# Linear gantry loader with two vertical arms

**Who and why**
- For firms that machine heavy castings and still load them by hoist.
- The loader carries castings overhead between conveyors and machine tools. One arm takes out the finished part and the other sets down the blank.
- About 60 a year, each laid out for one customer's line.
- A middle-priced machine: offers are compared, but stoppages cost more.

**Performance**
- Transport load 230 kg on each arm, gripper included; castings up to 190 kg.
- 3 m/s along the line, 2 m/s vertically, 3 m/s² loaded.
- Part change at a machine within 10 s.

**Line and hall**
- Four machines, 2,085 and 4,535 mm either side of the middle. Conveyors 6.2 to 7.0 m out at both ends, stopping places free. Both arms serve all.
- Columns may stand only at the middle and 7.0 m either side.
- Machine roofs 2.0 m high; hatches 700 mm along the line, 500 mm across.
- Set-down with the casting's holes 1.35 m above the floor.
- Space 16.5 m long, 5.8 m high. Slab C25/30, 250 mm thick.
- No piece brought in over 6 m or 600 kg.

**Castings**
- 260 to 350 mm long, up to 400 mm wide.
- Each end face has two cored holes, 18 mm wide, 30 mm deep, 76 mm apart; at most 150 mm of casting lies below them.

**Safety and surroundings**
- Three shifts, coolant mist, iron dust. Supplies: 400 V, air at 6 bar.
- Coolant from parts is caught between stations and can be drained.
- No arm falls and no casting drops when power, air or one drive part fails.
- An axis that runs on at full speed and load is stopped at its ends.
- Fenced cell; control to EN ISO 13849-1.

**Maker**
- A general machine builder with machining, sheet-metal, welding, assembly and paint shops. Regular suppliers of castings, forgings, plastics, extrusions, gears, heat treatment, electronics and automation parts.

**Design reasoning**

**What has to move**

1. **Loads.** I estimate 220 kg for the carriage, 58 kg for an arm and 40 kg for a gripper. With two castings, 220 + 2 × (58 + 40 + 190) gives about 800 kg along the line and 288 kg on each vertical axis.

**A beam over the machines**

2. **Three columns.** Two columns 14 m apart would leave the middle free. The beam is a box section, 267 × 102 × 15.9 mm, in S355 (I = 78 × 10⁶ mm⁴). With 7.85 kN at mid-span, PL³/48EI gives 3.4 mm over 7 m and 27 mm over 14 m, so I use all three places.

3. **Columns and floor.** The columns are 254 mm square tube with 9.5 mm wall. A carriage hitting its end stop pushes with 65 kN at 3.2 m height. Shared by three columns, with the floor screws 330 mm apart, that is 65/3 × 3.2/0.33/3 = 70 kN on an anchor. An M16 rod of class 8.8 yields at 157 mm² × 640 MPa = 100 kN. Breakout of the 250 mm slab isn't shown: anchors 200 mm deep and only 290 mm apart share their concrete. It has to be worked out before release, with more or wider-set anchors if it falls short. Hollow M30 levelling screws let the floor be drilled after the beam is lined up.

4. **Three beam modules.** A 14.8 m beam breaks the 6 m limit. Each module is 4.94 m long and about 480 kg. Dowelled plates on the back and tapped bars inside join them. Welded seat strips are machined after stress relief, so rails and racks lie against true shoulders.

**Moving fast without a long screw**

5. **Rack and pinion on all three servo axes.** At 2 m/s a vertical screw of 20 mm lead turns at 6,000 rpm. With a 28 mm core and 1.6 m free length it whirls at about 2,100 rpm, even with one end fixed. A helical module 3 pinion with 20 teeth moves 200 mm a turn at any length.
   - Along the line: 16 N m × 5 × 0.95 / 31.8 mm = 2.4 kN rated, 4.5 kN peak. Acceleration needs 800 × 3 = 2.4 kN plus friction and rotor. The gearbox takes 250 N m and sees 142.
   - Vertical: 12 N m × 10 × 0.95 / 31.8 mm = 3.6 kN rated, 8.95 kN peak. Lifting needs 288 × (9.81 + 3) = 3.7 kN plus the rotor. The gearbox takes 320 N m and sees 285.

6. **Guides.** Eight size 30 blocks run on two rails 204 mm apart. With all the weight on the arms' line, 223 mm in front of the rail seats, a block is pulled with 7.85 × 223/204/4 = 2.1 kN; it is rated at 47.3 kN.

**Two arms on one carriage**

7. **Fixed arm pitch.** Separate carriages would need a second drive and chain. On one carriage the change needs only a 660 mm shift. The gearbox beside an arm reaches 422 mm to the left and the neighbouring plate 180 mm to the right, so 602 mm is the least pitch.

8. **Rigid arms.** A telescopic arm would save about half the 1.4 m stroke in height. The hall doesn't need that, and it adds a second guide and drive stage. Each arm is a 6063 extrusion, 132 × 90 × 2,130 mm, carrying its own rail and rack.

9. **Holding an arm up.** The load asks 288 × 9.81 × 0.0318 = 90 N m at the pinion, or 9 N m at the motor. The motor brake holds 28 N m. A second brake of 200 N m grips the pinion's shaft, so a slipped coupling or broken gear doesn't drop the arm. For service a 12 mm pin locks the arm to the carriage.

**Gripping by the cored holes**

10. **Pins instead of friction.** At a friction of 0.15, 190 kg at 3 m/s² needs 8 kN a jaw, a 130 mm cylinder at 6 bar. Four 16 mm pins in the holes carry 190 × 12.81/4 = 610 N each, and a 50 mm cylinder with 990 N closes each jaw. A lever and two links centre the jaws. Rod locks hold them when air fails. The jaws take castings from 251 mm, between the pins' collars when closed, to 359 mm, between the tips when open.

**When an axis runs on**

11. **Shock absorbers at every end.** Along the line: ½ × 800 × 3² = 3.6 kJ, plus 2.4 kN × 80 mm = 0.2 kJ and an estimated 0.4 kJ from the rotor, of 4.3 kJ available. Downward: 0.58 kJ of motion, 0.14 of weight, 0.18 of drive and about 0.4 of rotor, of 1.36 kJ. These don't cover a free fall; the brakes must prevent it.

**Coolant, cables, oil**

12. **Drip pan.** It is folded from 1.9 mm DC01, 964 mm wide, with a floor falling 2° to the middle and a plug in each half bay. Rimmed openings let the arms through. Our press brake takes 1,250 mm, so bays are two welded halves. Laps in sealant close the joints.

13. **Lines.** Eleven lines run in a gliding chain in a trough on the beam: three motor and three encoder cables, two air hoses, fieldbus, 24 V and earth. Each arm's chain carries four air tubes and a signal cable. A lubricator feeds the carriage and arm guides and felt pinions on the racks; the jaws' guides have grease nipples.

**Making, at 60 a year**
- Columns, hangers and jaws: sawn tube and laser- or plasma-cut plate, welded. Large cut plates without ground edges are brushed by hand before paint. The volume pays for no casting patterns.
- Arms and trough sides: extrusions, 256 m and 1,780 m a year, enough to justify dies.
- Carriage plates: 33 mm 6061, routed, with dowel holes reamed in a jig.
- Risers, absorber holders and gearbox cheeks: milled 6061; the stops on the beam are milled S355.
- Bought: rails, racks, pinions, gearboxes, motors, cylinders, absorbers, chains.

**Assembly and service**
1. Stand the columns, join and line up the beam, then drill and anchor.
2. Screw on rails and racks, then the right stop.
3. Build each slide with its arm and vertical drive on a stand, where ground shims set the backlash. Run both on from the left and fit the left stop.
4. Fit grippers, the line drive and cable bridge; set the line drive's backlash with a jack screw.
5. Mount trough, chains, hangers and pan; connect, zero the encoders and test the brakes.
6. In service, a vertical gearbox comes off with its pinion through the cheek's bore; the right one must be tilted past the left carriage plate.

**Check against the brief**
- Load 230 kg an arm: met by drives and guides; gripper to be weighed.
- Speeds 3 and 2 m/s: met at the motors' full speed, 4,500/60/5 × 0.2 = 3 m/s and 6,000/60/10 × 0.2 = 2 m/s. 3 m/s²: met on peak force.
- Part change: four strokes of 1.28 s, a shift of 0.94 s and two jaw moves of 0.67 s make 7.4 s before signal delays; to be tested.
- Stations: met, with 13.4 m travel. For both arms to reach them, the right conveyor must stop parts 6.26 to 6.3 m out and the left one 6.26 to 6.4 m. Columns: met, at the middle and 7.0 m either side.
- Roofs: met, lowest pan bearer 2.29 m. Hatches: met, gripper 534 × 289 mm over its screw heads, casting 400 mm across.
- Set-down: met, pins reach 1.19 m.
- Hall: space met, 5.16 m high; slab not shown until the anchors' breakout is worked out. Length 14.96 m, as a gearbox passes the beam's left end by 117 mm and a pan saddle the right end by 20 mm.
- Pieces: met, 4.94 m and about 480 kg.
- Castings: met, with 30 mm over the pan's rims and only 4 mm between pin and casting at each end of the longest. Castings without the holes need other jaws.
- Supplies: met, with 400 V motors and cylinders sized for 6 bar.
- Three shifts in mist and dust: life to be tested, as racks and pinions are open.
- Coolant: met between stations; parts passing over an opening drip onto the machine below. This stays open: the buyer must be asked whether the closed hatches can take it, or the openings need covers.
- One failure: met up to the pinion's shaft, missed for that shaft, the pinion and the rack, which both brakes share. Each arm needs a spring-applied brake that grips its guide rail, holds well over 288 × 9.81 = 2.8 kN and is tripped by the arm's own speed; its catching distance and room have to be worked out.
- Runaway: not shown at the drives' rated force, as 4.2 of 4.3 kJ along the line, 1.3 of 1.36 kJ downward and 0.58 + 0.14 + 0.4 − 0.11 = 1.01 of 1.05 kJ upward rest on estimates; the sums must be redone with weighed masses and the makers' rotor inertias. Missed if a drive pushes on at peak force, which exceeds their ratings. They would then take 3.6 + 0.36 + 0.4 = 4.4 kJ along the line, 0.58 + 0.14 + 0.45 + 0.4 = 1.6 kJ downward and likewise 1.2 kJ upward, and larger ones don't fit beside the guides. In a full-speed crash the casting pushes one jaw with 190/800 × 65 = 15 kN, far above the 990 N closing force, and may come off its pins. So on all three axes the drives watch speed toward each end and cut torque while the brakes, with 28 N m × 5 / 31.8 mm = 4.4 kN along the line, can still stop the load. With one arm empty, that stop pushes the other's jaw with up to 190/610 × 4.4 = 1.4 kN, which both rod locks share through the lever; to be validated with a casting in the jaws. The tie between the slides passes about 32 kN through one 12 mm dowel at each end, 280 MPa on S235, which yields at 235, so the tie must be changed to S355; it is still replaced afterwards. Missed for the casting; the anchors' bond is to be tested.
- EN ISO 13849-1: to be validated.
- Cost: not costed.
- Another weak spot: the beam's twist moves lowered jaws by an estimated 2.4 mm at mid-span, so positions are taught under load.

The model that follows doesn't have the rail brakes, and its tie is still of S235; the speed watch is a setting of the drives. The S355 tie must be in place, and rail brakes and speed watch in place and tested, before I release the loader.

design.py (build123d, millimetres) builds the pieces and their assembly, and ends with product, the parts list, where each made piece names the folder of its shop programs. Its other words: bodies: what moves as one, the first standing still; joins: how the copies of a body hold; joints: a tree, each at 0 in the pose drawn; stops: copies that meet at the end of a range; loops: pins that close a linkage; couples: gears, screws, belts and cables; cables: drawn only; order: each copy with the way it comes from, and how far; show: about six seconds of the product at work; stands: false if it is held, hung or bolted down; mounted: what a wall, door or bench holds; carries: the load of its use; yearly: how many are made in a year; spec: the ratings, loads, sizes and flows of such a product; drives: what moves each axis; tools: tool points with their payload; tolerances: datums, sizes and fits that matter, by piece. Part 1 of 5:

FILE: design.py
"""Linear gantry loader: three columns, one beam, a carriage with two vertical arms and grippers, a drip pan."""
import math

from build123d import *


INCH = 25.4
GAUGE_14, GAUGE_11, PLATE_6, PLATE_10, PLATE_13, PLATE_16, PLATE_19, PLATE_25 = 1.9, 3.04, 6.35, 9.53, 12.7, 15.88, 19.05, 25.4
RIGHT, LEFT, BACK, FRONT, UP, DOWN = (1, 0, 0), (-1, 0, 0), (0, 1, 0), (0, -1, 0), (0, 0, 1), (0, 0, -1)
BOTH = (-1, 1)

# Metric screws, ISO 4762 and ISO 10642
PITCH = {3: 0.5, 4: 0.7, 5: 0.8, 6: 1, 8: 1.25, 10: 1.5, 12: 1.75, 16: 2}
CLEAR = {3: 3.4, 4: 4.5, 5: 5.5, 6: 6.6, 8: 9, 10: 11, 12: 13.5, 16: 17.5}
HEAD = {3: 5.5, 4: 7, 5: 8.5, 6: 10, 8: 13, 10: 16, 12: 18, 16: 24}
KEY = {3: 2.5, 4: 3, 5: 4, 6: 5, 8: 6, 10: 8, 12: 10, 16: 14}
COUNTERBORE = {6: 11, 8: 15, 10: 18, 12: 20}
SUNK_HEAD, SUNK_BY = {10: 22.4}, 0.3
WASHERS = {8: (24, 8.4, 2), 10: (20, 10.5, 2), 16: (30, 17, 3)}  # outside, bore and thickness, ISO 7093 for M8 and ISO 7089
DOWEL_D, DOWEL_L, REAM_STEP = 12, 28, 0.03
DOWEL_TIGHT, DOWEL_EASY = DOWEL_D - REAM_STEP, DOWEL_D + REAM_STEP
SMALL_DOWEL_D, SMALL_DOWEL_L = 8, 24
LEAD_IN, POCKET_R = 0.4, 7
EDGE_BREAK = 0.5  # round both faces of the heavy plates that hands meet
# Other cut pieces that are too large for the tumbler are to be brushed by hand before their coat, which no step lists

# Columns
SPAN = 7000
COLUMNS_X = (-SPAN, 0, SPAN)
COLUMN_W, COLUMN_WALL, COLUMN_R = 10 * INCH, 3 / 8 * INCH, INCH
FOOT_Z, FOOT_W, FOOT_FRONT, FOOT_BACK, VENT_D = 75, 410, -868, 180, 40
LEVELLERS = [(side * 165, y) for side in BOTH for y in (-830, -540, 140)]
LEVELLER_D, LEVELLER_PITCH, LEVELLER_L, LEVELLER_HEX, ANCHOR_L = 30, 2, 112, 14, 158
ANCHOR_D, LEVELLER_BORE = 16, 19  # the anchor's drill passes screw and disc
DISC_D, DISC_TOP_D, DISC_RIM, DISC_H = 56, 34, 10, 18
GUSSET_L, GUSSET_H, GUSSET_X, GUSSET_SPLAY, GUSSET_TIP, SNIPE = 650, 630, 93, 4, 10, 25
COVER_RUN, COVER_RISE = 642, 624
HEAD_BACK, HEAD_HALF, HEAD_SHOULDER, UPRIGHT_TOP = 140, 285, -300, 3386
BRACE_L, BRACE_H, BRACE_KNEE, BRACE_SPLAY = 275, 480, (62, -140), 30
RIB_X, RIB_L, RIB_H = 118, 420, 240
LEDGE_L, HEAD_HOLE_D = 70, 20  # the beam lies on the head plate; its screws have 2 mm of play all round for the welder

# Beam
MODULE_L, BEAM_Z = 4940, 3250
MODULES_X = (-MODULE_L, 0, MODULE_L)
BEAM_END = 1.5 * MODULE_L
BEAM_H, BEAM_D, BEAM_WALL = 10.5 * INCH, 4 * INCH, 5 / 8 * INCH
BEAM_R, SEAM = 1.5 * BEAM_WALL, 2  # hot-finished section, EN 10210; sawn ends don't touch
COLUMN_TOP = BEAM_Z - BEAM_H / 2 - PLATE_19
SEAT_Y, SEAT_T, SEAT_BAR, RAIL_SEAT_W, RACK_SEAT_W = -474, 18, 7 / 8 * INCH, 11 / 8 * INCH, INCH  # the pinion's tips pass under the rack seat's raw edge
SHOULDER_W, SHOULDER_H = 6, 4  # rails, racks and blocks are pushed against a shoulder
BEAM_Y = SEAT_Y + SEAT_T + BEAM_D / 2
BEAM_FRONT, BEAM_BACK, BEAM_TOP = BEAM_Y - BEAM_D / 2, BEAM_Y + BEAM_D / 2, BEAM_Z + BEAM_H / 2
HEAD_BOLTS = [(side * x, z) for side in BOTH for x in (170, 245) for z in (-70, 70)]
JOINT_W, JOINT_H, JOINT_DOWEL_X = 340, 280, 90
JOINT_WINGS, JOINT_BOLTS = (900, 200), [(side * x, z) for side in BOTH for x in (50, 170, 290, 410) for z in (-70, 70)]
JOINT_BAR, JOINT_BAR_SCREWS = (340, 1.75 * INCH, INCH), [(side * x, 0) for side in BOTH for x in range(30, 160, 30)]  # inside the beam
JOINTS_X = (-MODULE_L / 2, MODULE_L / 2)

# Size 30 profile rails and long blocks, ISO 12090-1
RAIL_W, RAIL_H, RAIL_WAIST, RAIL_PITCH, RAIL_SINK = 28, 26, 20.5, 80, 12
GUIDE_H, GUIDE_GAP, BLOCK_W, BLOCK_L, BLOCK_STEEL, BLOCK_THREAD = 45, 6, 60, 120.4, 93, 10
BLOCK_HOLES = [(a * 30, b * 20) for a in BOTH for b in BOTH]
OIL_PORT_Z, OIL_PORT_D, OIL_PORT_L = 36, 8, 6
ROLLER_RAIL_H, ROLLER_PITCH, ROLLER_BLOCK_L = 28, 40, 132  # the jaws run on the roller type
RAIL_Z = 102
LENGTH_L = MODULE_L / 2  # one length of seat, rail or trough
LENGTHS_X = [(k - 2.5) * LENGTH_L for k in range(6)]
RAIL_SHIFT = 790  # upper rails to the right and lower ones to the left: they bridge the beam's joints, and their own are staggered

# Helical racks and pinions, module 3, 10 mm a tooth
MODULE, TOOTH_PITCH, PRESSURE_ANGLE, BACKLASH = 3, 10, 20, 0.12
HELIX = math.degrees(math.acos(math.pi * MODULE / TOOTH_PITCH))
SKEW = math.tan(math.radians(HELIX))
FLANK = math.tan(math.radians(PRESSURE_ANGLE)) / math.cos(math.radians(HELIX))
RACK_W, RACK_H, RACK_HOLE_Z, RACK_HOLE_PITCH, RACK_SINK = 29, 29, 9, 125, 9
RACK_LONG, RACK_GAP, RACK_END = 1500, 0.2, 7250
RACK_SHORT = round(LENGTH_L - RACK_LONG)
LONG_RACKS_X = [x + LENGTH_L / 2 + RACK_END - BEAM_END - RACK_LONG / 2 for x in LENGTHS_X]
SHORT_RACKS_X = [x - LENGTH_L / 2 for x in LONG_RACKS_X[1:]]
RACK_LINE = RACK_H - MODULE
PINION_TEETH, FELT_TEETH, PINION_W = 20, 12, 30
PINION_R, FELT_R = (teeth * TOOTH_PITCH / math.tau for teeth in (PINION_TEETH, FELT_TEETH))
RACK_SEAT_Z = BEAM_Z + PINION_R + RACK_LINE - RACK_HOLE_Z
SHAFT_D, SPLINE_TEETH, SPLINE_TIP_D, SPLINE_ROOT_D, SPLINE_PRESS = 32, 24, 31.75, 29.25, 0.02  # DIN 5480 W32 x 1.25: 34 MPa on the flanks at 285 N m
WASHER_D, WASHER_T, WASHER_SINK_D = 44, 8, SUNK_HEAD[10]

# End stops. Shock absorbers take each axis at full speed and fully loaded, with its motor's rotor, at both ends
X_LEFT, X_RIGHT = -13390, 25  # the absorbers touch here; all through their stroke the blocks stay on the rails and the pinion in its rack
X_ABSORBER, Z_ABSORBER, RISE_ABSORBER = (48, 170, 80, 18), (45, 135, 50, 14), (45, 123, 38, 14)  # diameter and length of the body, stroke, rod
X_STOP_FORCE, Z_STOP_FORCE = 65000, 34000
BUTTON_D, BUTTON_L, COLLAR_D, COLLAR_L, ABSORBER_PITCH, ABSORBER_NUT = 24, 10, 54, 8, 1.5, (58, 45, 9.5)
X_STOP_SIZE, X_STOP_Z, X_STOP_SCREWS, X_STOP_DOWELS, STOP_SINK = (130, 27.5, 47), -55.25, (-46, 0, 46), (-23, 23), 13
HOLDER_X, HOLDER_L, HOLDER_Z, HOLDER_T, HOLDER_POCKET, HOLDER_SCREWS = -29, 70, (-75, 10), 61, 5, [(side * 21, -6) for side in BOTH]
ABSORBER_Z, ABSORBER_OUT, ABSORBER_PLAY = -46.5, 28, 0.05
RISE_X, RISE_Y = 79, 104  # the absorber that ends an arm's rise unscrews upward, past the upper riser

# Hangers and pan
PAN_HALF, STATION_HALF, END_BAY = 860, 1225, 1590
STATIONS_X = [side * (PAN_HALF + k * STATION_HALF) for side in BOTH for k in (1, 3)]
LAST_JOINT = PAN_HALF + 4 * STATION_HALF
HANGERS_X = sorted(side * x for side in BOTH for x in (PAN_HALF, PAN_HALF + 2 * STATION_HALF, LAST_JOINT, LAST_JOINT + END_BAY))
HANGER_W, HANGER_D, HANGER_WALL, HANGER_R = 4.75 * INCH, 1.5 * INCH, 3 / 16 * INCH, 6
CRANK_Z, CRANK_ANGLE, POST_Y, POST_FOOT = 3101, 55, -108, 2286
CRANK_L = (POST_Y - BEAM_BACK - HANGER_D / 2) / math.sin(math.radians(CRANK_ANGLE))
KNEE_Z = CRANK_Z - CRANK_L * math.cos(math.radians(CRANK_ANGLE))
HANGER_BOLTS, ACCESS_D = [(a * 35, b * 70) for a in BOTH for b in BOTH], 20
BEARER_W, BEARER_WALL, BEARER_R, BEARER_L = 2 * INCH, INCH / 8, 5, 1020
SADDLE_W, SADDLE_H, SADDLE_Z, SADDLE_SLOTS_X = 160, 76, POST_FOOT + BEARER_W, (-57, 0, 57)
STRINGER_W, STRINGER_L, STRINGER_Y, STRINGER_SCREW_X, STRINGER_ACCESS_D = INCH, 1680, 282, 55, 12
PAN_Y, PAN_W, PAN_KEEL, PAN_H, PAN_FALL = -651, 964, 2361, 290, 2
PAN_LIP, PAN_HEM, PAN_BARE, PAN_GAP, PAN_SCREW_X, PAN_SCREW_Z = 32, 22, 190, 1, 28, 42
OPENING_L, TRANSFER_L, OPENING_W, RIM_H, RIM_GAP = 700, 1270, 536, 40, 0.1  # openings over machines and conveyors pass 440 mm about the arms' line
LAP_L, LAP_H, LAP_HALF = 78, 200, PAN_W / 2 - GAUGE_14
DAM_H = 40
DRAIN_X, DRAIN_Y, DRAIN_D, DRAIN_BOSS_D, DRAIN_BOSS_L, DRAIN_ROOM_D = 52, 24, 18, 32, 16, 38  # one in each half bay, beside its hanger
DRAIN_THREAD, DRAIN_PITCH, DRAIN_PLUG_L, DRAIN_RING_T = 20, 1.5, 14, 1.5  # DIN 908 and DIN 7603
BEND_R = {GAUGE_14: 4, GAUGE_11: 3.5, PLATE_6: 6.5, PLATE_10: 19, PLATE_13: 25}

# Trough and long chain
TROUGH_Y, TROUGH_Z, TROUGH_HALF, TROUGH_H, TROUGH_T = -229, 3450, 160, 160, 4
TROUGH_FOOT, TROUGH_TOE, TROUGH_STEPS, TOE_SCREW = 65, 25, (77, 120), 16
FIN_TOPS, FIN_T, FIN_PLAY = (96, 38), 6, 3  # two fins guide the chain's upper and lower run
BRACKET_IN, SPLICE_IN = 400, 30
BRACKETS_X = [x - LENGTH_L / 2 + BRACKET_IN for x in LENGTHS_X] + [BEAM_END - BRACKET_IN]
BRACKET_W, BRACKET_FRONT, BRACKET_L, BRACKET_SCREW_X, BRACKET_SCREW_Y = 82, -447, 635, 15, -423
BRACKET_H = TROUGH_Z - BEAM_TOP
SLEEVE_D, SLEEVE_WALL = 3 / 4 * INCH, 4
SPLICE_L, SPLICE_W, FEED_X, FEED_WINDOW, FEED_WINDOW_X = 100, 380, (-135, 70), (110, 186), -60
X_CHAIN_W, X_CHAIN_H, X_CHAIN_BAND, X_CHAIN_PITCH, X_CHAIN_R = 270, 2.5 * INCH, 20, 91, 245
X_CHAIN_START, X_CHAIN_BEND, X_CHAIN_DIP, X_CHAIN_SLOPE, X_CHAIN_END = 50, 6855, 47, 210, 6225
CHAIN_LUG, CHAIN_BAR, X_LUG_HOLES, Z_LUG_HOLES = 40, 5, (-75, -25, 25, 75), (-35, 35)
GLIDE_W, GLIDE_Y, GLIDE_SCREWS = 3 / 4 * INCH, (X_CHAIN_W - X_CHAIN_BAND) / 2, (-1050, 0, 1050)
GLIDE_HOLE_D = 7  # ISO 273 coarse, for screws that stand far apart
INLET_SIZE, INLET_Y, INLET_SCREWS = (150, 240, 130), TROUGH_Y + 24, [(side * 88, 0) for side in BOTH]
FRAME_EARTH, CARRIAGE_EARTH_X, EARTH_WASHER_T, TERMINAL_T = (95, -130), -185, 1.6, 1
BARREL_D, BARREL_X, SHEATH_L = 5.6, 13.7, 13.5
TERMINAL_MOUTH = (BARREL_X, 0, BARREL_D / 2)
GROMMET_WALL, GROMMET_LIP, GROMMET_GRIP = 2, 3, 0.2

# Carriage: sizes from the middle of an arm, at the height of the pinions
ARM_Y, ARM_PITCH, ARM_2_X = -697, 660, 6945
ARMS_X = (ARM_2_X - ARM_PITCH, ARM_2_X)
PLATE_T, PLATE_HALF, PLATE_LEFT, PLATE_RIGHT, PLATE_EAR = 33, 183, -205, (180, 275), -150
BLOCK_STEP, BLOCK_GROOVES = 3, [(RAIL_Z - BLOCK_W / 2 - 1, RAIL_Z + BLOCK_W / 2), (-RAIL_Z - BLOCK_W / 2 - 1, -RAIL_Z + BLOCK_W / 2 + 1)]  # a plate hangs on its upper blocks
DUCT_X, DUCT_DEPTH = (20, 42), 8  # a groove for oil lines and a lead
PLATE_BACK = SEAT_Y - GUIDE_H + BLOCK_STEP - ARM_Y
PLATE_FRONT = PLATE_BACK - PLATE_T
NOTCH_X, NOTCH_HALF, PLATE_R, PLATE_SINK = -108, 66, 8, 9
X_BLOCKS_X = ((-150, 120), (-150, 205))
X_DRIVE_X, X_FELT_X, X_BOX_BOLTS, SNOUT_D, SNOUT_SLOT = 195, 115, [(a * 62, b * 62) for a in BOTH for b in BOTH], 69.95, (70, 7)
JACK_Z, JACK_SIZE, JACK_SCREW_X, JACK_L = -102, (56, 22), 19, 50
TOP_ROW_Z, TOP_ROW_DEPTH = 160, 18  # screws for what stands on the plates' backs
TIE_DOWELS_X, TIE_H, TIE_EDGE = (153, -175), 40, 12
TIE_SCREWS_X = [(x - 17, x + 17) for x in TIE_DOWELS_X]
Z_RAIL_X, Z_BLOCK_Z, Z_RAIL_L, Z_RAIL_FOOT, Z_RACK_FOOT = 25, 123, 1890, -234, -50
RISER_W, RISER_H, RISER_EAR, RISER_SINK, EAR_SINK = 130, 92, 20, 21, 11
RISER_DOWELS = [(side * 49, 0) for side in BOTH]
RISER_SCREWS = [(x, side * 28) for x, _ in RISER_DOWELS for side in BOTH]
CHEEK_X, CHEEK_T, CHEEK_FRONT, CHEEK_HALF, CHEEK_SCREW_Z, PILOT_D = -100, 28, 56, 74, 46, 72
CHEEK_DOWEL_Z, CHEEK_DOWEL_IN, Z_BOX_FLANGE = 29, 10, 18
SHIM_T, SHIM_Z = 2, (14, 84)
MARK_W, POINTER_X, POINTER_Y, POINTER_FOOT, POINTER_SCREWS = 24, (-99, -74), -27, 60, [(-89, side * 23) for side in BOTH]
Z_BOX_BOLTS, Z_FELT_Z = [(a * 33, b * 60) for a in BOTH for b in BOTH], 60
ANVIL_X, ANVIL_H, ANVIL_T, ANVIL_SINK = (-43, 39), 80, 71, 10  # from its absorber's axis
ANVIL_DOWELS = [(side * 25, 0) for side in BOTH]
ANVIL_SUNK_SCREWS, ANVIL_SCREWS = ([(a * 31, b * 29) for b in BOTH] for a in BOTH)
LOCK_D, LOCK_L, LOCK_KNOB, LOCK_HOLE_D, LOCK_AT, LOCK_DEPTH, PARK_X, PARK_DEPTH = 12, 85, (18, 20), 12.5, (101, -Z_BLOCK_Z), 25, -53, 88  # the pin goes in above the proximity switch
PROXIMITY_AT, PROXIMITY_SIZE, PROXIMITY_SCREW = (103, -155), (14, 39, 44), 15
MAST_X, MAST_FOOT_X, MAST_SCREWS_X, MAST_FOOT, MAST_TOP, MAST_FLANGE = (66, 217), (35, 122), (50, 80, 108), 140, 740, 57
MAST_EARS_X, MAST_EARS_Z, MAST_WEB_X, MAST_WINDOW = (35, 250), (440, 540), 187, (88, 30)
POST_X, POST_SCREWS_X, POST_TOP, POST_SLOTS_Z = (-50, 29), (-32, 12), 850, (620, 703, 785)
TOW_X, TOW_SCREWS_X = (-150, -60), (-135, -105, -75)
VALVES_SIZE, VALVES_Z, IO_SIZE, IO_Z, OILER_D, OILER_H, OILER_Z = (100, 60, 70), 300, (64, 44, 150), 470, 64, 130, 570
UNIT_EAR, UNIT_EAR_T, SOCKET_D, SOCKET_L = 24, 5.5, 15, 6  # M12 sockets
IO_SOCKETS, VALVE_INLETS_X, VALVE_OUTLETS_X = [(side * 16, z) for z in (58, 30, 2, -26) for side in BOTH], (-28, 28), [(k - 2.5) * 15 for k in range(6)]
METER_AT, METER_SIZE, METER_SCREW, OIL_HOLE_X, OIL_HOLE_D = (76, 3), (28, 20, 42), 15.5, 28, 14  # the oil distributors
LANE_PITCH, LINES_D, ENTRY_H, DUMP_SIZE, DUMP_X = 16, (9, 14, 10, 14, 9, 10, 7, 8, 14, 9, 5), 15, (60, 70, 130), 35  # the lines in the long chain
CHAIN_LANES, AIR_LINES = [(n - 5) * LANE_PITCH for n in range(len(LINES_D))], (2, 5)
BRIDGE_X, BRIDGE_Y, BRIDGE_W, DECK_CORNER, DECK_SCREWS = (-410, 810), 282, 90, (-112, 560), [(-132, y) for y in (258, 400, 540)]
STAY_X, STAY_L, STAY_H, STAY_SCREWS_X, STAY_SCREW_Y, STAY_SCREW_Z = (40, 90), 95, 45, (53, 77), 272, 351
CLAMPS_X, CLAMP_L, CLAMP_H, CLAMP_FIXING, CLAMP_TIER = (-85, 170, 430, 670), 20, 47, 39.5, 16
BRIDGE_LANES, UPPER_LINES_D = [(2 - n) * 14 for n in range(5)], (5, 5, 5, 5, 10)

# Drives: sizes along the motor's axis from the gearbox's top pad
GEARBOX_W, GEARBOX_PAD, X_RATIO, Z_RATIO, GEAR_EFFICIENCY = 150, 82, 5, 10, 0.95
X_MOTOR_Y, Z_MOTOR_X, HYPOID = 57, -285, -20
NECK_D, NECK_BORE, NECK_L, NECK_FOOT_W, NECK_FOOT_D, NECK_FOOT_T, NECK_PLAY = 84, 60, 100, 96, 128, 16, 0.08
NECK_FOOT_SCREWS, NECK_CIRCLE, CLAMP_SCREW_Y, CLAMP_SCREWS_Z, CLAMP_HOLE_D = [(a * 38, b * 38) for a in BOTH for b in BOTH], 72, 20, (28, 78), 10
CLAMP_SPOT_D, CLAMP_SPOT_X = 14, -32  # spot faces on which the key holes' drill starts square
NECK_TOP_SCREWS = [(NECK_CIRCLE / 2 * math.cos(k * math.tau / 6), NECK_CIRCLE / 2 * math.sin(k * math.tau / 6)) for k in range(6)]
ADAPTER_W, ADAPTER_T, ADAPTER_STEP, ADAPTER_RECESS, ADAPTER_SINK = 155, 21, 3, 4, 11
MOTOR_SEAT = NECK_L - ADAPTER_STEP + ADAPTER_T
MOTOR_PILOT, MOTOR_CIRCLE, MOTOR_FLANGE, MOTOR_SHAFT_L = 130, 165, 14, 58  # IEC 60072 flange FF165
MOTOR_SCREWS = [(a * MOTOR_CIRCLE / math.sqrt(8), b * MOTOR_CIRCLE / math.sqrt(8)) for a in BOTH for b in BOTH]
X_MOTOR, Z_MOTOR = (155, 250), (142, 190)  # width, length
PLUG_D, PLUG_L, PLUG_OUT, PLUG_DOWN, PLUG_MOUTH = 27, 32, 16, 37, (14.4, 8)  # M23 plugs
INPUT_D, INPUT_TOP, COUPLING_D, COUPLING_Z = 25, 45, 56, (14, 92)

# Arms
ARM_W, ARM_D, ARM_FOOT, ARM_TOP, ARM_WALL, ARM_REAR_WALL, ARM_CORNER, ARM_EDGE = 132, 90, -235, 1895, 10, 16, 22, 2
FRONT_GROOVES, SIDE_GROOVES, GROOVE_W, GROOVE_DEPTH = (-35, 35), (-20, 18), 8, 4
RACK_X = -ARM_W / 2 + RACK_W  # the rack's seat on the rib
ARM_RIB_W, ARM_RIB_H = 20, 20
Z_PINION_Y, Z_FELT_Y = ARM_D / 2 + RACK_LINE + PINION_R, ARM_D / 2 + RACK_LINE + FELT_R
Z_UP, Z_DOWN = 10, 1390
ARM_PORTS, SIDE_Y = [(side * 52, y) for side in BOTH for y in (-31, 27)], -3
HOSE_SLOT_Z, HOSE_SLOT, LEAD_HOLE_Z, LEAD_HOLE_D = 1545, (18, 96), 75, 13
STRUT_SCREWS_Z, STRUT_REAR_SCREWS, STRUT_NOSE, Z_BUFFER_Y, FLAG_Y = (-213, -185, -157), [(33, -150), (33, -115)], 62, 113, 114
STRUT_TOP, STRUT_TIP = -104, 123
STRUT_DOWELS, STRUT_EAR = [(31, z) for z in (-185, -80)], 18
Z_RAIL_TOP, Z_BUTTON = Z_RAIL_FOOT + Z_RAIL_L, Z_BLOCK_Z + RISER_H / 2 + Z_DOWN
CATCH_Z, CATCH_SIZE = Z_RAIL_TOP + 41, (82, 70, 95)
CATCH_SCREWS, CATCH_DOWELS = [(a * 31, b * 23) for a in BOTH for b in BOTH], [(0, side * 18) for side in BOTH]
ARM_DOWELS = [(-27, 42), (30, 37)]
FLANGE_W, FLANGE_D, FLANGE_T, FLANGE_DOWEL_X, FLANGE_WINDOW = 230, 148, 12.2, 97, (72, 52)
FLANGE_SCREWS = [(a * 95, b * 55) for a in BOTH for b in BOTH]
# Width, round hole and slot for each pair of dowels: the hole locates, and the slot, which points at it, only clocks
FLANGE_FITS, DOWEL_SLOT_RUN = [(DOWEL_EASY, (-FLANGE_DOWEL_X, 0), (FLANGE_DOWEL_X, 0)), (SMALL_DOWEL_D + REAM_STEP, *ARM_DOWELS)], 2
Z_CHAIN_X, Z_CHAIN_W, Z_CHAIN_H, Z_CHAIN_BAND, Z_CHAIN_PITCH, Z_CHAIN_R = 130, 116, 40, 14, 52, 143
Z_CHAIN_START, Z_CHAIN_BEND, Z_CHAIN_END = 265, 1726, 1674
Z_CHAIN_BACK = PLATE_BACK - Z_CHAIN_H / 2
Z_CHAIN_FRONT = Z_CHAIN_BACK - 2 * Z_CHAIN_R
Z_CHAIN_PARTING = Z_CHAIN_FRONT + 92
HOOD_FRONT = Z_CHAIN_FRONT - Z_CHAIN_H / 2 - GAUGE_11
HOOD_RIGHT, HOOD_Z, HOOD_SIDE, HOOD_SCREWS_Z = 200, (1485, 1845), 50, (1625, 1720, 1815)
HOOD_WINDOW_AT, HOOD_WINDOW, END_LUG_T, END_LUG_HOLES = (141, 1765), (72, 116), 12, [Z_CHAIN_END - z for z in (12, 32)]
BOX_AT, BOX_W, BOX_H, BOX_D, BOX_WALL, BOX_FLOOR = (78, -49), 72, 122, 27, 7, 8
SEAL_W, SEAL_T, SEAL_REBATE = 3, 3, 2
BOX_SCREWS, LID_SCREWS = [(-22, side * 44) for side in BOTH], [(a * 31.5, b * 56.5) for a in BOTH for b in BOTH]
GLANDS, GLAND_Z = [(12, 1), (-10, -1), (12, -1)], 17
BOARD_W, BOARD_H, BOARD_T, BOARD_PLUG_Y, SPACER_H = 48, 66, 1.6, 20, 3
BOARD_SCREWS = [(a * 20, b * 29) for a in BOTH for b in BOTH]

# Grippers: sizes from the middle of the plate's underside
GRIP_W, GRIP_D, GRIP_T, JAW_STROKE = 514, 148, 25, 80
GRIP_Z = ARM_FOOT - FLANGE_T - GRIP_T
JAW_RAIL_L, JAW_TOP_L, JAW_TOP_T, JAW_H, JAW_TAPER_Z, JAW_TIP_W, JAW_RIB_Z = ROLLER_BLOCK_L + JAW_STROKE, 162, 15.5, 372, -290, 116, -175
JAW_RAIL_X, JAW_BLOCK_X = (GRIP_W - JAW_RAIL_L) / 2, ROLLER_BLOCK_L / 2
PIN_Y, PIN_Z, PIN_D, PIN_TIP_D, PIN_L, PIN_CONE, PIN_COLLAR_D, PIN_COLLAR_L, PIN_THREAD = 38, -352, 16, 8, 68, 8, 24, 42, 16  # the collars stand proud of the cheeks
PIN_SPIGOT_D, PIN_SPIGOT_L, PIN_FLATS, PIN_FLAT_L = PIN_D - 0.03, 9, 21, 14
JAW_DATUMS = [(JAW_BLOCK_X + side * 35, -(BLOCK_W + DOWEL_D) / 2) for side in BOTH]  # dowels that block and rail are pushed against
RAIL_DATUMS = [(side * 82 - JAW_RAIL_X, -(RAIL_W + DOWEL_D) / 2) for side in BOTH]
LINK_PIN, LINK_W, LINK_EYE, LINK_Z, LINK_PLAY = (146, 48), 24, DOWEL_D + 0.1, 1.3 - GUIDE_H, 0.25
LEVER_R, LINK_L = math.hypot(JAW_STROKE / 2, LINK_PIN[1]), GRIP_W / 2 - LINK_PIN[0] - JAW_STROKE / 2
LEVER_Z, LEVER_HUB_D = LINK_Z + PLATE_13 + LINK_PLAY, 36
PIVOT_D, PIVOT_L, PIVOT_SINK, BUSH_D, BUSH_SEAT, PRESS = 16, 40, 20, 27, 22, 0.04
PIVOT_SEAT, PIVOT_HOLE, LEVER_EYE = PIVOT_D + REAM_STEP, 12.5, 10 + REAM_STEP
BUSH_BORE = PIVOT_D + 0.1  # pressing the bush in takes 0.04 of this play
# ISO 7379: shoulder, thread, neck and head, each with its length, and the socket's depth
LINK_SCREW, PIVOT_SCREW = (10, 10, 8, 13, 6.25, 2.8, 16, 7, 4.2), (PIVOT_D, PIVOT_L + PIVOT_SINK, 12, 18, 9.57, 4, 24, 10, 6.6)
CYLINDER_AT, CYLINDER_W, CYLINDER_L, CYLINDER_LOCK, CYLINDER_CAP, CYLINDER_BORE = (-110, -112, -52.5), 65, 252, 66, 33, 50
ROD_D, ROD_OUT, ROD_THREAD = 20, 17 + JAW_STROKE, 40
FLOAT_D, FLOAT_BORE, FLOAT_L, FLOAT_FLANGE, LUG_HOLE_D = 21, 16.1, PLATE_13 + 0.5, (34, 4), 24  # the rod floats in its lug by 1.5 mm and a degree
CAPS_X = (CYLINDER_LOCK + CYLINDER_CAP / 2, CYLINDER_L - CYLINDER_CAP / 2)
YOKE_T, YOKE_TONGUE, YOKE_SCREWS_Y, YOKE_SCREW, YOKE_SINK = PLATE_19, 12, (-50, -65), 16, 9
PORTS_X, TUBE_Y, TUBE_WINDOW_AT, TUBE_WINDOW = (16, 30), -16, (24, -21), (30, 24)

X_BUTTON = HOLDER_L / 2 + COLLAR_L + X_ABSORBER[2] + BUTTON_L
X_STOPS_X = [x + HOLDER_X + end + side * (X_BUTTON + X_STOP_SIZE[0] / 2) for side, x, end in zip(BOTH, ARMS_X, (X_LEFT, X_RIGHT))]


# ---------------------------------------------------------------- features

def row(length, pitch):
    """Places at one pitch, centred on a length."""
    count = int((length - 30) // pitch) + 1
    return [(k - (count - 1) / 2) * pitch for k in range(count)]


def about(size, middle=0):
    return middle - size / 2, middle + size / 2


def block(x, y, z, mode=Mode.ADD):
    with Locations(((x[0] + x[1]) / 2, (y[0] + y[1]) / 2, (z[0] + z[1]) / 2)):
        Box(abs(x[1] - x[0]), abs(y[1] - y[0]), abs(z[1] - z[0]), mode=mode)


def bosses(points, way, d, length, mode=Mode.ADD):
    with Locations(*[Plane(origin=p, z_dir=way) for p in points]):
        Cylinder(d / 2, length, align=(Align.CENTER, Align.CENTER, Align.MIN), mode=mode)


def holes(points, way, d, depth):
    if points:
        bosses(points, way, d, depth, Mode.SUBTRACT)


def drum(d, z0, z1, mode=Mode.ADD):
    bosses([(0, 0, z0)], UP, d, z1 - z0, mode)


def bore(d, z0, z1):
    drum(d, z0, z1, Mode.SUBTRACT)


def blind_threads(points, way, d, depth):
    holes(points, way, d, depth)
    holes(points, way, round(d - PITCH[d] + 0.01, 1), depth + 3 * PITCH[d])


def counterbores(points, way, d, sink, depth):
    holes(points, way, CLEAR[d], depth)
    holes(points, way, COUNTERBORE[d], sink)


def countersinks(points, way, d, depth):
    with Locations(*[Plane(origin=p, z_dir=way) for p in points]):
        Cone(SUNK_HEAD[d] / 2 + SUNK_BY, d / 2, (SUNK_HEAD[d] - d) / 2 + SUNK_BY, align=(Align.CENTER, Align.CENTER, Align.MIN), mode=Mode.SUBTRACT)
    holes(points, way, CLEAR[d], depth)


def outline(points, plane=Plane.XY, radius=0):
    area = sum(a[0] * b[1] - a[1] * b[0] for a, b in zip(points, [*points[1:], points[0]]))
    with BuildSketch(plane) as sketch:
        Polygon(*(points if area > 0 else points[::-1]), align=None)
        if radius:
            fillet(sketch.vertices(), radius)
    return sketch.sketch


def panel(w, h, radius, places=((0, 0),), plane=Plane.XY):
    with BuildSketch(plane) as sketch:
        with Locations(*places):
            RectangleRounded(w, h, radius)
    return sketch.sketch


def dowel_slot(width, hole, place):
    with BuildSketch() as sketch:
        with Locations(place):
            SlotCenterToCenter(DOWEL_SLOT_RUN, width, rotation=math.degrees(math.atan2(place[1] - hole[1], place[0] - hole[0])))
    return sketch.sketch


def hexagon(flats, z):
    with BuildSketch(Plane.XY.offset(z)) as sketch:
        RegularPolygon(flats / 2, 6, major_radius=False)
    return sketch.sketch


def mirrored(half):
    """A whole outline from one half."""
    return [*half, *[(-x, y) for x, y in half[::-1] if x]]


def tube_section(w, h, wall, radius, plane=Plane.XY):
    with BuildSketch(plane) as sketch:
        RectangleRounded(w, h, radius)
        RectangleRounded(w - 2 * wall, h - 2 * wall, radius - wall, mode=Mode.SUBTRACT)
    return sketch.sketch


def folded_section(plane, path, t):
    """Sheet that lies on the left of a path which only turns left."""
    normals = [Vector(a[1] - b[1], b[0] - a[0]).normalized() for a, b in zip(path, path[1:])]
    inner = [Vector(p) + (m + n) * t / (1 + m.dot(n)) for p, m, n in zip(path, normals[:1] + normals, normals + normals[-1:])]
    with BuildSketch(plane) as sketch:
        with BuildLine():
            FilletPolyline(*path, radius=BEND_R[t] + t)
            FilletPolyline(*inner, radius=BEND_R[t])
            Line(path[0], inner[0])
            Line(path[-1], inner[-1])
        make_face()
    return sketch.sketch


def facing(y):
    """The plane at y with x to the right and z up; it looks toward the viewer."""
    return Plane.XZ.offset(-y)


def mitre(z, angle):
    return Plane(origin=(0, 0, z), z_dir=(0, -math.sin(math.radians(angle)), math.cos(math.radians(angle))))


# ---------------------------------------------------------------- columns

def make_floor_disc():
    with BuildPart() as disc:
        inside = LEVELLER_BORE / 2
        revolve(outline([(inside, 0), (DISC_D / 2, 0), (DISC_D / 2, DISC_RIM), (DISC_TOP_D / 2, DISC_H), (inside, DISC_H)], Plane.XZ), Axis.Z)
    return disc.part


def make_foot_plate():
    with BuildPart() as plate:
        extrude(panel(FOOT_W, FOOT_BACK - FOOT_FRONT, 6, [(0, (FOOT_BACK + FOOT_FRONT) / 2)]), PLATE_25)
        chamfer(plate.edges().filter_by(Plane.XY), EDGE_BREAK)
        holes(LEVELLERS, UP, LEVELLER_D, PLATE_25)
        bore(VENT_D, 0, PLATE_25)  # vent
    return plate.part


def make_column_tube():
    with BuildPart() as tube:
        extrude(tube_section(COLUMN_W, COLUMN_W, COLUMN_WALL, COLUMN_R), COLUMN_TOP - FOOT_Z)
    return tube.part


def make_foot_gusset():
    with BuildPart() as gusset:
        extrude(outline([(0, SNIPE), (SNIPE, 0), (GUSSET_L, 0), (GUSSET_L, GUSSET_TIP), (GUSSET_TIP, GUSSET_H), (0, GUSSET_H)]), PLATE_10 / 2, both=True)
        chamfer(gusset.edges().filter_by(Plane.XY), EDGE_BREAK)
    return gusset.part


def make_gusset_cover():
    top = GUSSET_X - PLATE_10 / 2 - 0.05
    foot = top + COVER_RUN * math.tan(math.radians(GUSSET_SPLAY))
    with BuildPart() as cover:
        extrude(outline(mirrored([(foot, 0), (top, math.hypot(COVER_RUN, COVER_RISE))])), PLATE_10)
    return cover.part


def make_head_plate():
    with BuildPart() as plate:
        extrude(outline(mirrored([(HEAD_HALF - SNIPE, BEAM_BACK - LEDGE_L), (HEAD_HALF, BEAM_BACK), (HEAD_HALF, HEAD_SHOULDER), (HEAD_BACK, HEAD_BACK)])), PLATE_19)
        chamfer(plate.edges().filter_by(Plane.XY), EDGE_BREAK)
        holes([(x, INLET_Y + y) for x, y in INLET_SCREWS], UP, 6, PLATE_19)
        holes([FRAME_EARTH], UP, 8, PLATE_19)
    return plate.part


def make_head_brace():
    with BuildPart() as brace:
        extrude(outline([(0, -SNIPE), (SNIPE, 0), (BRACE_L, 0), (BRACE_L, -GUSSET_TIP), BRACE_KNEE, (GUSSET_TIP, -BRACE_H), (0, -BRACE_H)]), PLATE_10 / 2, both=True)
        fillet(brace.edges().filter_by(Axis.Z).sort_by_distance(BRACE_KNEE)[0], 80)
    return brace.part


def make_head_upright():
    with BuildPart() as plate:
        block(about(2 * HEAD_HALF), (COLUMN_TOP + PLATE_19 - BEAM_Z, UPRIGHT_TOP - BEAM_Z), (0, PLATE_19))
        holes(HEAD_BOLTS, UP, HEAD_HOLE_D, PLATE_19)
    return plate.part


def make_head_rib():
    with BuildPart() as rib:
        extrude(outline([(0, SNIPE), (SNIPE, 0), (RIB_L, 0), (RIB_L, GUSSET_TIP), (GUSSET_TIP, RIB_H), (0, RIB_H)]), PLATE_10 / 2, both=True)
    return rib.part


# ---------------------------------------------------------------- beam

def beam_tube(middle):
    def mine(centres, pattern):
        return [(c + x - middle, v) for c in centres for x, v in pattern if abs(c + x - middle) < MODULE_L / 2]

    dowels = mine(JOINTS_X, [(side * JOINT_DOWEL_X, 0) for side in BOTH])
    with BuildPart() as tube:
        extrude(tube_section(BEAM_D, BEAM_H, BEAM_WALL, BEAM_R, Plane.YZ), (MODULE_L - SEAM) / 2, both=True)
        for d, places in ((16, mine(COLUMNS_X, HEAD_BOLTS) + mine(JOINTS_X, JOINT_BOLTS)), (10, mine(HANGERS_X, HANGER_BOLTS)), (DOWEL_TIGHT, dowels)):
            holes([(x, BEAM_D / 2, z) for x, z in places], FRONT, d, BEAM_WALL)
        holes([(x, y, BEAM_H / 2) for x, y in mine(BRACKETS_X, [(side * BRACKET_SCREW_X, BRACKET_SCREW_Y - BEAM_Y) for side in BOTH])], DOWN, 10, BEAM_WALL)
        holes([(x, y, -BEAM_H / 2) for x, y in mine(JOINTS_X, JOINT_BAR_SCREWS)], UP, CLEAR[12], BEAM_H)
        for d, places in ((12, X_STOP_SCREWS), (DOWEL_TIGHT, X_STOP_DOWELS)):
            holes([(x, -BEAM_D / 2, z) for x, z in mine(X_STOPS_X, [(u, X_STOP_Z) for u in places])], BACK, d, BEAM_WALL)
    return tube.part


def make_left_beam_tube():
    return beam_tube(MODULES_X[0])


def make_middle_beam_tube():
    return beam_tube(MODULES_X[1])


def make_right_beam_tube():
    return beam_tube(MODULES_X[2])


def seat_strip(across, shoulder, screws):
    """Welded along both edges. Face and shoulder are machined once the module has been stress relieved and straightened."""
    with BuildPart() as strip:
        block(about(LENGTH_L - SEAM), across, (0, SEAT_T))
        block(about(LENGTH_L - SEAM), shoulder, (0, SEAT_T + SHOULDER_H))
        holes([(x, 0) for x in screws], UP, 8, SEAT_T)  # the drill's run-out in the beam's wall is left off
    return strip.part


RAIL_SEAT_ACROSS = (RAIL_W / 2 - RAIL_SEAT_W, RAIL_W / 2)
RACK_SEAT_ACROSS = (RACK_HOLE_Z + SHOULDER_W - RACK_SEAT_W, RACK_HOLE_Z + SHOULDER_W)
X_RACK_SCREWS = [x + u for length, places in ((RACK_LONG, LONG_RACKS_X), (RACK_SHORT, SHORT_RACKS_X)) for x in places for u in row(length, RACK_HOLE_PITCH)]
RAIL_SEAT_SCREWS = [x + u for x in (RAIL_SHIFT - LENGTH_L, RAIL_SHIFT) for u in row(LENGTH_L, RAIL_PITCH) if abs(x + u) < LENGTH_L / 2]
RACK_SEAT_SCREWS = [x - LENGTH_L / 2 for x in X_RACK_SCREWS if 0 < x < LENGTH_L]


def make_rail_seat():
    return seat_strip(RAIL_SEAT_ACROSS, (RAIL_SEAT_ACROSS[0], -RAIL_W / 2), RAIL_SEAT_SCREWS)


def make_rack_seat():
    return seat_strip(RACK_SEAT_ACROSS, (RACK_HOLE_Z, RACK_SEAT_ACROSS[1]), RACK_SEAT_SCREWS)


def make_joint_plate():
    with BuildPart() as plate:
        half = [(JOINT_W / 2, JOINT_H / 2), (JOINT_W / 2 + 40, JOINT_WINGS[1] / 2), (JOINT_WINGS[0] / 2, JOINT_WINGS[1] / 2)]
        extrude(outline(mirrored([(x, -z) for x, z in half] + half[::-1]), radius=6), PLATE_19)
        chamfer(plate.edges().filter_by(Plane.XY), EDGE_BREAK)
        holes(JOINT_BOLTS, UP, CLEAR[16], PLATE_19)
        holes([(side * JOINT_DOWEL_X, 0) for side in BOTH], UP, DOWEL_EASY, PLATE_19)
    return plate.part


def make_joint_shim():
    """Lies between a tube's rolled back and the joint plate; its gauge is picked so that the seats of two modules are flush."""
    with BuildPart() as shim:
        extrude(panel(JOINT_WINGS[0] / 2 - SEAM, JOINT_WINGS[1], 6, [(JOINT_WINGS[0] / 4, 0)]), GAUGE_14)
        holes([(x, z) for x, z in JOINT_BOLTS if x > 0] + [(JOINT_DOWEL_X, 0)], UP, CLEAR[16], GAUGE_14)
    return shim.part


def make_joint_bar():
    """Ties the top or the bottom walls of two beam tubes."""
    length, w, t = JOINT_BAR
    with BuildPart() as bar:
        block(about(length), about(w), (0, t))
        holes(JOINT_BAR_SCREWS, UP, 12, t)
    return bar.part


def rack(length):
    """Right-handed; each end lies in the middle of a gap, so that lengths run on."""
    root, end, shift = RACK_LINE - 1.25 * MODULE, length / 2 - RACK_GAP, -SKEW * RACK_W / 2
    foot, tip = (TOOTH_PITCH / 4 + rise * MODULE * FLANK for rise in (1.25, -1))
    points = [(end, root), (end, 0), (-end, 0), (-end, root)]
    for k in range(length // TOOTH_PITCH):
        x = (k + 0.5) * TOOTH_PITCH - length / 2
        points += [(x - foot, root), (x - tip, RACK_H), (x + tip, RACK_H), (x + foot, root)]
    with BuildPart() as bar:
        extrude(outline([(x + shift, z) for x, z in points], Plane.XZ), RACK_W * math.hypot(1, SKEW), dir=(SKEW, 1, 0))
        counterbores([(x, RACK_W, RACK_HOLE_Z) for x in row(length, RACK_HOLE_PITCH)], FRONT, 8, RACK_SINK, RACK_W)
    return bar.part


def make_long_rack():
    return rack(RACK_LONG)


def make_short_rack():
    return rack(RACK_SHORT)


def make_x_stop():
    length, h, t = X_STOP_SIZE
    with BuildPart() as stop:
        extrude(panel(length, h, 1), t)
        counterbores([(x, 0, t) for x in X_STOP_SCREWS], DOWN, 12, STOP_SINK, t)
        holes([(x, 0) for x in X_STOP_DOWELS], UP, DOWEL_EASY, DOWEL_L / 2 + 2)
    return stop.part


# ---------------------------------------------------------------- hangers and pan

def hanger_tube(length, low, high):
    with BuildPart() as tube:
        extrude(tube_section(HANGER_W, HANGER_D, HANGER_WALL, HANGER_R, Plane.XY.offset(-HANGER_D)), length + 2 * HANGER_D)
        split(bisect_by=mitre(0, low), keep=Keep.TOP)
        split(bisect_by=mitre(length, high), keep=Keep.BOTTOM)
    return tube.part


def make_hanger_head():
    with BuildPart() as tube:
        add(hanger_tube(UPRIGHT_TOP - CRANK_Z, CRANK_ANGLE / 2, 0))
        bolts = [(x, 0, BEAM_Z - CRANK_Z + z) for x, z in HANGER_BOLTS]
        holes(bolts, FRONT, CLEAR[10], HANGER_D)
        holes(bolts, BACK, ACCESS_D, HANGER_D)
    return tube.part


def make_hanger_crank():
    return hanger_tube(CRANK_L, -CRANK_ANGLE / 2, -CRANK_ANGLE / 2)


def make_hanger_post():
    return hanger_tube(KNEE_Z - POST_FOOT, 0, CRANK_ANGLE / 2)


def make_pan_bearer():
    with BuildPart() as tube:
        extrude(tube_section(BEARER_W, BEARER_W, BEARER_WALL, BEARER_R), BEARER_L)
    return tube.part


SADDLE_FOLD = (Plane.YZ, mirrored([(-PAN_W / 2 - PLATE_6, SADDLE_H), (-PAN_W / 2 - PLATE_6, 0)]), PLATE_6)


def make_pan_saddle():
    screw_z = PAN_KEEL + PAN_SCREW_Z - SADDLE_Z
    with BuildPart() as saddle:
        extrude(folded_section(*SADDLE_FOLD), SADDLE_W / 2, both=True)
        extrude(panel(8, 32, 3, [(x, screw_z - 18) for x in SADDLE_SLOTS_X], Plane.XZ), PAN_W, both=True, mode=Mode.SUBTRACT)
        holes([(side * PAN_SCREW_X, -PAN_W, screw_z) for side in BOTH], BACK, 6, 2 * PAN_W)
        holes([(a * STRINGER_SCREW_X, b * STRINGER_Y) for a in BOTH for b in BOTH], UP, 6, PLATE_6)
        holes([(side * DRAIN_X, -side * DRAIN_Y) for side in BOTH], UP, DRAIN_ROOM_D, PLATE_6)
    return saddle.part


def make_pan_stringer():
    screws = [(side * (half - STRINGER_SCREW_X), 0) for side in BOTH for half in (PAN_HALF, END_BAY / 2)]
    with BuildPart() as tube:
        extrude(tube_section(STRINGER_W, STRINGER_W, BEARER_WALL, BEARER_R, Plane.YZ), STRINGER_L / 2, both=True)
        holes(screws, DOWN, CLEAR[6], STRINGER_W)
        holes(screws, UP, STRINGER_ACCESS_D, STRINGER_W)
    return tube.part


FALL = math.tan(math.radians(PAN_FALL))
PAN_FOLD = (Plane.YZ, mirrored([(PAN_LIP - PAN_W / 2, PAN_H - PAN_HEM), (PAN_LIP - PAN_W / 2, PAN_H), (-PAN_W / 2, PAN_H), (-PAN_W / 2, FALL * PAN_W / 2), (0, 0)]), GAUGE_14)
LAP_FOLD = (Plane.YZ, mirrored([(-LAP_HALF, LAP_H), (-LAP_HALF, FALL * LAP_HALF), (0, 0)]), GAUGE_14)
PAN_FLOOR = GAUGE_14 * math.hypot(1, FALL)
RIM_Y = OPENING_W / 2 - RIM_GAP
RIM_FOLD, LONG_RIM_FOLD = ((Plane.XY, [(x, GAUGE_14 - RIM_Y), (x, RIM_Y), (-x, RIM_Y)], GAUGE_14) for x in (OPENING_L / 2, TRANSFER_L / 2))


def drain(hanger):
    return Plane(origin=(hanger - DRAIN_X, DRAIN_Y, FALL * DRAIN_Y), x_dir=RIGHT, z_dir=(0, FALL, -1))

def pan_length(length, hanger, opening=0):
    """Half a bay from its middle seam: the brake takes 1250 mm"""
    with BuildPart() as pan:
        extrude(folded_section(*PAN_FOLD), length, dir=RIGHT)
        holes([(x, -PAN_W, PAN_SCREW_Z) for x in about(2 * PAN_SCREW_X, hanger) if x < length], BACK, CLEAR[6], 2 * PAN_W)
        holes([drain(hanger).offset(1).origin], -drain(hanger).z_dir, DRAIN_D, GAUGE_14 + 2)
        if opening:
            block(about(opening), about(OPENING_W), about(PAN_H), Mode.SUBTRACT)
    return pan.part


SEAM_TO_HANGER = {"Pan half": PAN_HALF, "Pan transfer half": PAN_HALF, "Pan station half": STATION_HALF, "Pan end": END_BAY - PAN_HALF}


def make_pan_half():
    return pan_length(PAN_HALF - PAN_GAP, PAN_HALF)


def make_drain_boss():
    with BuildPart() as boss:
        drum(DRAIN_BOSS_D, 0, DRAIN_BOSS_L)
        bore(DRAIN_THREAD, 0, DRAIN_BOSS_L)
    return boss.part


def make_pan_transfer_half():
    return pan_length(PAN_HALF - PAN_GAP, PAN_HALF, TRANSFER_L)


def make_pan_station_half():
    return pan_length(STATION_HALF - PAN_GAP, STATION_HALF, OPENING_L)


def make_pan_end():
    length = BEAM_END - LAST_JOINT - PAN_HALF
    with BuildPart() as pan:
        add(pan_length(length, SEAM_TO_HANGER["Pan end"], TRANSFER_L))
        block((length - PAN_BARE, length), about(PAN_W - PAN_LIP), (PAN_H - PAN_HEM, PAN_H), Mode.SUBTRACT)
        block((length - PAN_BARE, length), about(PAN_W), (PAN_H - BEND_R[GAUGE_14] - GAUGE_14 - 1, PAN_H), Mode.SUBTRACT)
    return pan.part


def make_pan_dam():
    half, floor, corner = PAN_W / 2 - GAUGE_14 - 0.1, PAN_FLOOR, BEND_R[GAUGE_14]
    with BuildPart() as dam:
        extrude(outline(mirrored([(half, DAM_H), (half, floor + FALL * half + corner), (half - corner, floor + FALL * (half - corner)), (0, floor)])), GAUGE_14)
    return dam.part


def make_pan_lap():
    with BuildPart() as lap:
        extrude(folded_section(*LAP_FOLD), LAP_L / 2, both=True)
        holes([(side * PAN_SCREW_X, -PAN_W, PAN_SCREW_Z - PAN_FLOOR) for side in BOTH], BACK, CLEAR[6], 2 * PAN_W)
    return lap.part


def rim_half(fold):
    with BuildPart() as rim:
        extrude(folded_section(*fold), RIM_H, dir=UP)
    return rim.part


def make_opening_rim():
    return rim_half(RIM_FOLD)


def make_long_opening_rim():
    return rim_half(LONG_RIM_FOLD)


# ---------------------------------------------------------------- trough and chains

def trough_outline():
    """Across the side: outward from its wall, and up."""
    t, (low, high) = TROUGH_T, TROUGH_STEPS
    outer = [(0, low - t), (t, low), (t, high - t), (2 * t, high)]
    tip, steps = X_CHAIN_W / 2 + FIN_PLAY - TROUGH_HALF, [(y - t, z + t / 2) for y, z in outer[1::-1]]

    def fin(z, wall_above, wall_below):
        return [(wall_above, z + wall_above - tip), (tip, z), (tip, z - FIN_T), (wall_below, z - FIN_T + wall_below - tip)]

    inner = [*fin(FIN_TOPS[0], t, 0), *steps, *fin(FIN_TOPS[1], -t, -t)]
    return [(-TROUGH_FOOT, 0), (TROUGH_TOE, 0), (TROUGH_TOE, t), (0, t), *outer, (2 * t, TROUGH_H), (t, TROUGH_H), *inner, (-t, t), (-TROUGH_FOOT, t)]


def make_trough_side():
    with BuildPart() as trough:
        extrude(outline(trough_outline(), Plane.YZ), LENGTH_L / 2, both=True)
        holes([(side * (LENGTH_L / 2 - x), TOE_SCREW) for side in BOTH for x in (BRACKET_IN, SPLICE_IN)], UP, CLEAR[6], TROUGH_T)
        holes([(x, GLIDE_Y - TROUGH_HALF) for x in GLIDE_SCREWS], UP, GLIDE_HOLE_D, TROUGH_T)
    return trough.part


BRACKET_FOLD = (Plane.XZ, mirrored([(BRACKET_W / 2, 0), (BRACKET_W / 2, BRACKET_H)]), PLATE_6)
TOES_Y = [side * (TROUGH_HALF + TOE_SCREW) for side in BOTH]


def make_trough_bracket():
    foot, rise, web, tail = 68, 6, 420, (21, 51)
    with BuildPart() as bracket:
        extrude(folded_section(*BRACKET_FOLD), BRACKET_L, dir=BACK)
        extrude(outline([(foot, 0), (foot + rise, rise), (web, rise), (BRACKET_L, tail[0]), (BRACKET_L, 0)], Plane.YZ), BRACKET_W, both=True, mode=Mode.SUBTRACT)
        block(about(BRACKET_W), (web, BRACKET_L), (tail[1], BRACKET_H), Mode.SUBTRACT)
        holes([(side * BRACKET_SCREW_X, BRACKET_SCREW_Y - BRACKET_FRONT) for side in BOTH], UP, CLEAR[10], BRACKET_H)
        holes([(0, TROUGH_Y + y - BRACKET_FRONT) for y in TOES_Y], UP, 6, BRACKET_H)
    return bracket.part


def make_bracket_sleeve():
    with BuildPart() as sleeve:
        drum(SLEEVE_D, 0, BRACKET_H - PLATE_6)
        bore(SLEEVE_D - 2 * SLEEVE_WALL, 0, BRACKET_H)
    return sleeve.part


def make_trough_splice():
    with BuildPart() as plate:
        extrude(panel(SPLICE_L, SPLICE_W, 5), PLATE_6)
        holes([(side * SPLICE_IN, y) for side in BOTH for y in TOES_Y], UP, 6, PLATE_6)
    return plate.part


def make_feed_plate():
    with BuildPart() as plate:
        extrude(panel(FEED_X[1] - FEED_X[0], SPLICE_W, 5, [(sum(FEED_X) / 2, 0)]), PLATE_6)
        extrude(panel(*FEED_WINDOW, 5, [(FEED_WINDOW_X, 0)]), PLATE_6, mode=Mode.SUBTRACT)
        holes([(side * SPLICE_IN, y) for side in BOTH for y in TOES_Y] + [(X_CHAIN_START - CHAIN_LUG / 2, y) for y in X_LUG_HOLES], UP, 6, PLATE_6)
    return plate.part


def make_glide_bar():
    with BuildPart() as bar:
        block(about(LENGTH_L - 4), about(GLIDE_W), (0, X_CHAIN_H))
        blind_threads([(x, 0) for x in GLIDE_SCREWS], UP, 6, 18)
    return bar.part


def arc_points(centre, radius, start, end, count):
    turns = [math.radians(start + (end - start) * k / count) for k in range(count + 1)]
    return [Vector(centre) + Vector(math.cos(a), math.sin(a)) * radius for a in turns]


def x_chain_line():
    """The long chain's middle line in x and z: lower run, loop, dip, and the lowered moving end."""
    low, dip = TROUGH_Z + TROUGH_T + X_CHAIN_H / 2, math.radians(X_CHAIN_DIP)
    loop = arc_points((X_CHAIN_BEND, low + X_CHAIN_R), X_CHAIN_R, -90, 90 + X_CHAIN_DIP, 10)
    foot = loop[-1] - Vector(math.cos(dip), math.sin(dip)) * X_CHAIN_SLOPE
    sag = arc_points(foot + Vector(-math.sin(dip), math.cos(dip)) * X_CHAIN_R, X_CHAIN_R, X_CHAIN_DIP - 90, -90, 2)
    return [Vector(X_CHAIN_START, low), *loop, *sag, Vector(X_CHAIN_END, sag[-1].Y)]


def z_chain_line():
    """An arm chain's middle line in y and z."""
    return [Vector(Z_CHAIN_BACK, Z_CHAIN_START), *arc_points((Z_CHAIN_BACK - Z_CHAIN_R, Z_CHAIN_BEND), Z_CHAIN_R, 0, 180, 9), Vector(Z_CHAIN_FRONT, Z_CHAIN_END)]


TOW_Z = x_chain_line()[-1].Y - X_CHAIN_H / 2 - BEAM_Z


def energy_chain(plane, line, pitch, width, height, band, lugs):
    """Two bands of links, with an inner and an outer crossbar on each link."""
    pins = [a + (b - a) * k / n for a, b in zip(line, line[1:]) for n in [max(1, round((b - a).length / pitch))] for k in range(n)] + line[-1:]
    edges, bars = {-1: [], 1: []}, []
    for a, b in zip(pins, pins[1:]):
        along = (b - a).normalized()
        for side in BOTH:
            out = Vector(-along.Y, along.X) * side
            edges[side] += [a + (b - a) * share + out * height * rise for share, rise in ((0.03, 0.36), (0.1, 0.5), (0.93, 0.5))]
            bars.append(Location((a + b) / 2 + out * (height - CHAIN_BAR) / 2, math.degrees(math.atan2(along.Y, along.X))))
    with BuildPart() as chain:
        band_face, bar_face = Face(Wire.make_polygon(edges[-1] + edges[1][::-1])), Face.make_rect(0.45 * pitch, CHAIN_BAR - 1)
        bands = [Solid.extrude(plane.offset(side * width / 2) * band_face, plane.z_dir * -side * band) for side in BOTH]
        crossbars = [Solid.extrude(plane.offset((band - width) / 2) * (place * bar_face), plane.z_dir * (width - band)) for place in bars]
        add(bands + crossbars + lugs, clean=False)
    return chain.part


def long_chain(keep):
    """The chain is a bought unit in two rigid parts: what lies in the trough, and the loop that goes with the carriage"""
    with BuildPart() as lugs:
        block((X_CHAIN_START - CHAIN_LUG, X_CHAIN_START), about(FEED_WINDOW[1]), (TROUGH_Z, TROUGH_Z + TROUGH_T))
        for x, z in ((X_CHAIN_START, TROUGH_Z + TROUGH_T), (X_CHAIN_END, BEAM_Z + TOW_Z)):
            block((x - CHAIN_LUG, x + 20), about(X_CHAIN_W - 2), (z, z + CHAIN_BAR))
            holes([(x - CHAIN_LUG / 2, y, z + CHAIN_BAR) for y in X_LUG_HOLES], DOWN, CLEAR[6], CHAIN_BAR + TROUGH_T)
    with BuildPart() as chain:
        add(energy_chain(Plane.XZ, x_chain_line(), X_CHAIN_PITCH, X_CHAIN_W, X_CHAIN_H, X_CHAIN_BAND, list(lugs.solids())), clean=False)
        split(bisect_by=Plane.XY.offset(TROUGH_Z + TROUGH_T + X_CHAIN_H + 0.5), keep=keep)
    return chain.part


def make_long_chain_run():
    return long_chain(Keep.BOTTOM)


def make_long_chain_loop():
    return long_chain(Keep.TOP)


END_LUG_X = HOOD_RIGHT - GAUGE_11 - Z_CHAIN_X
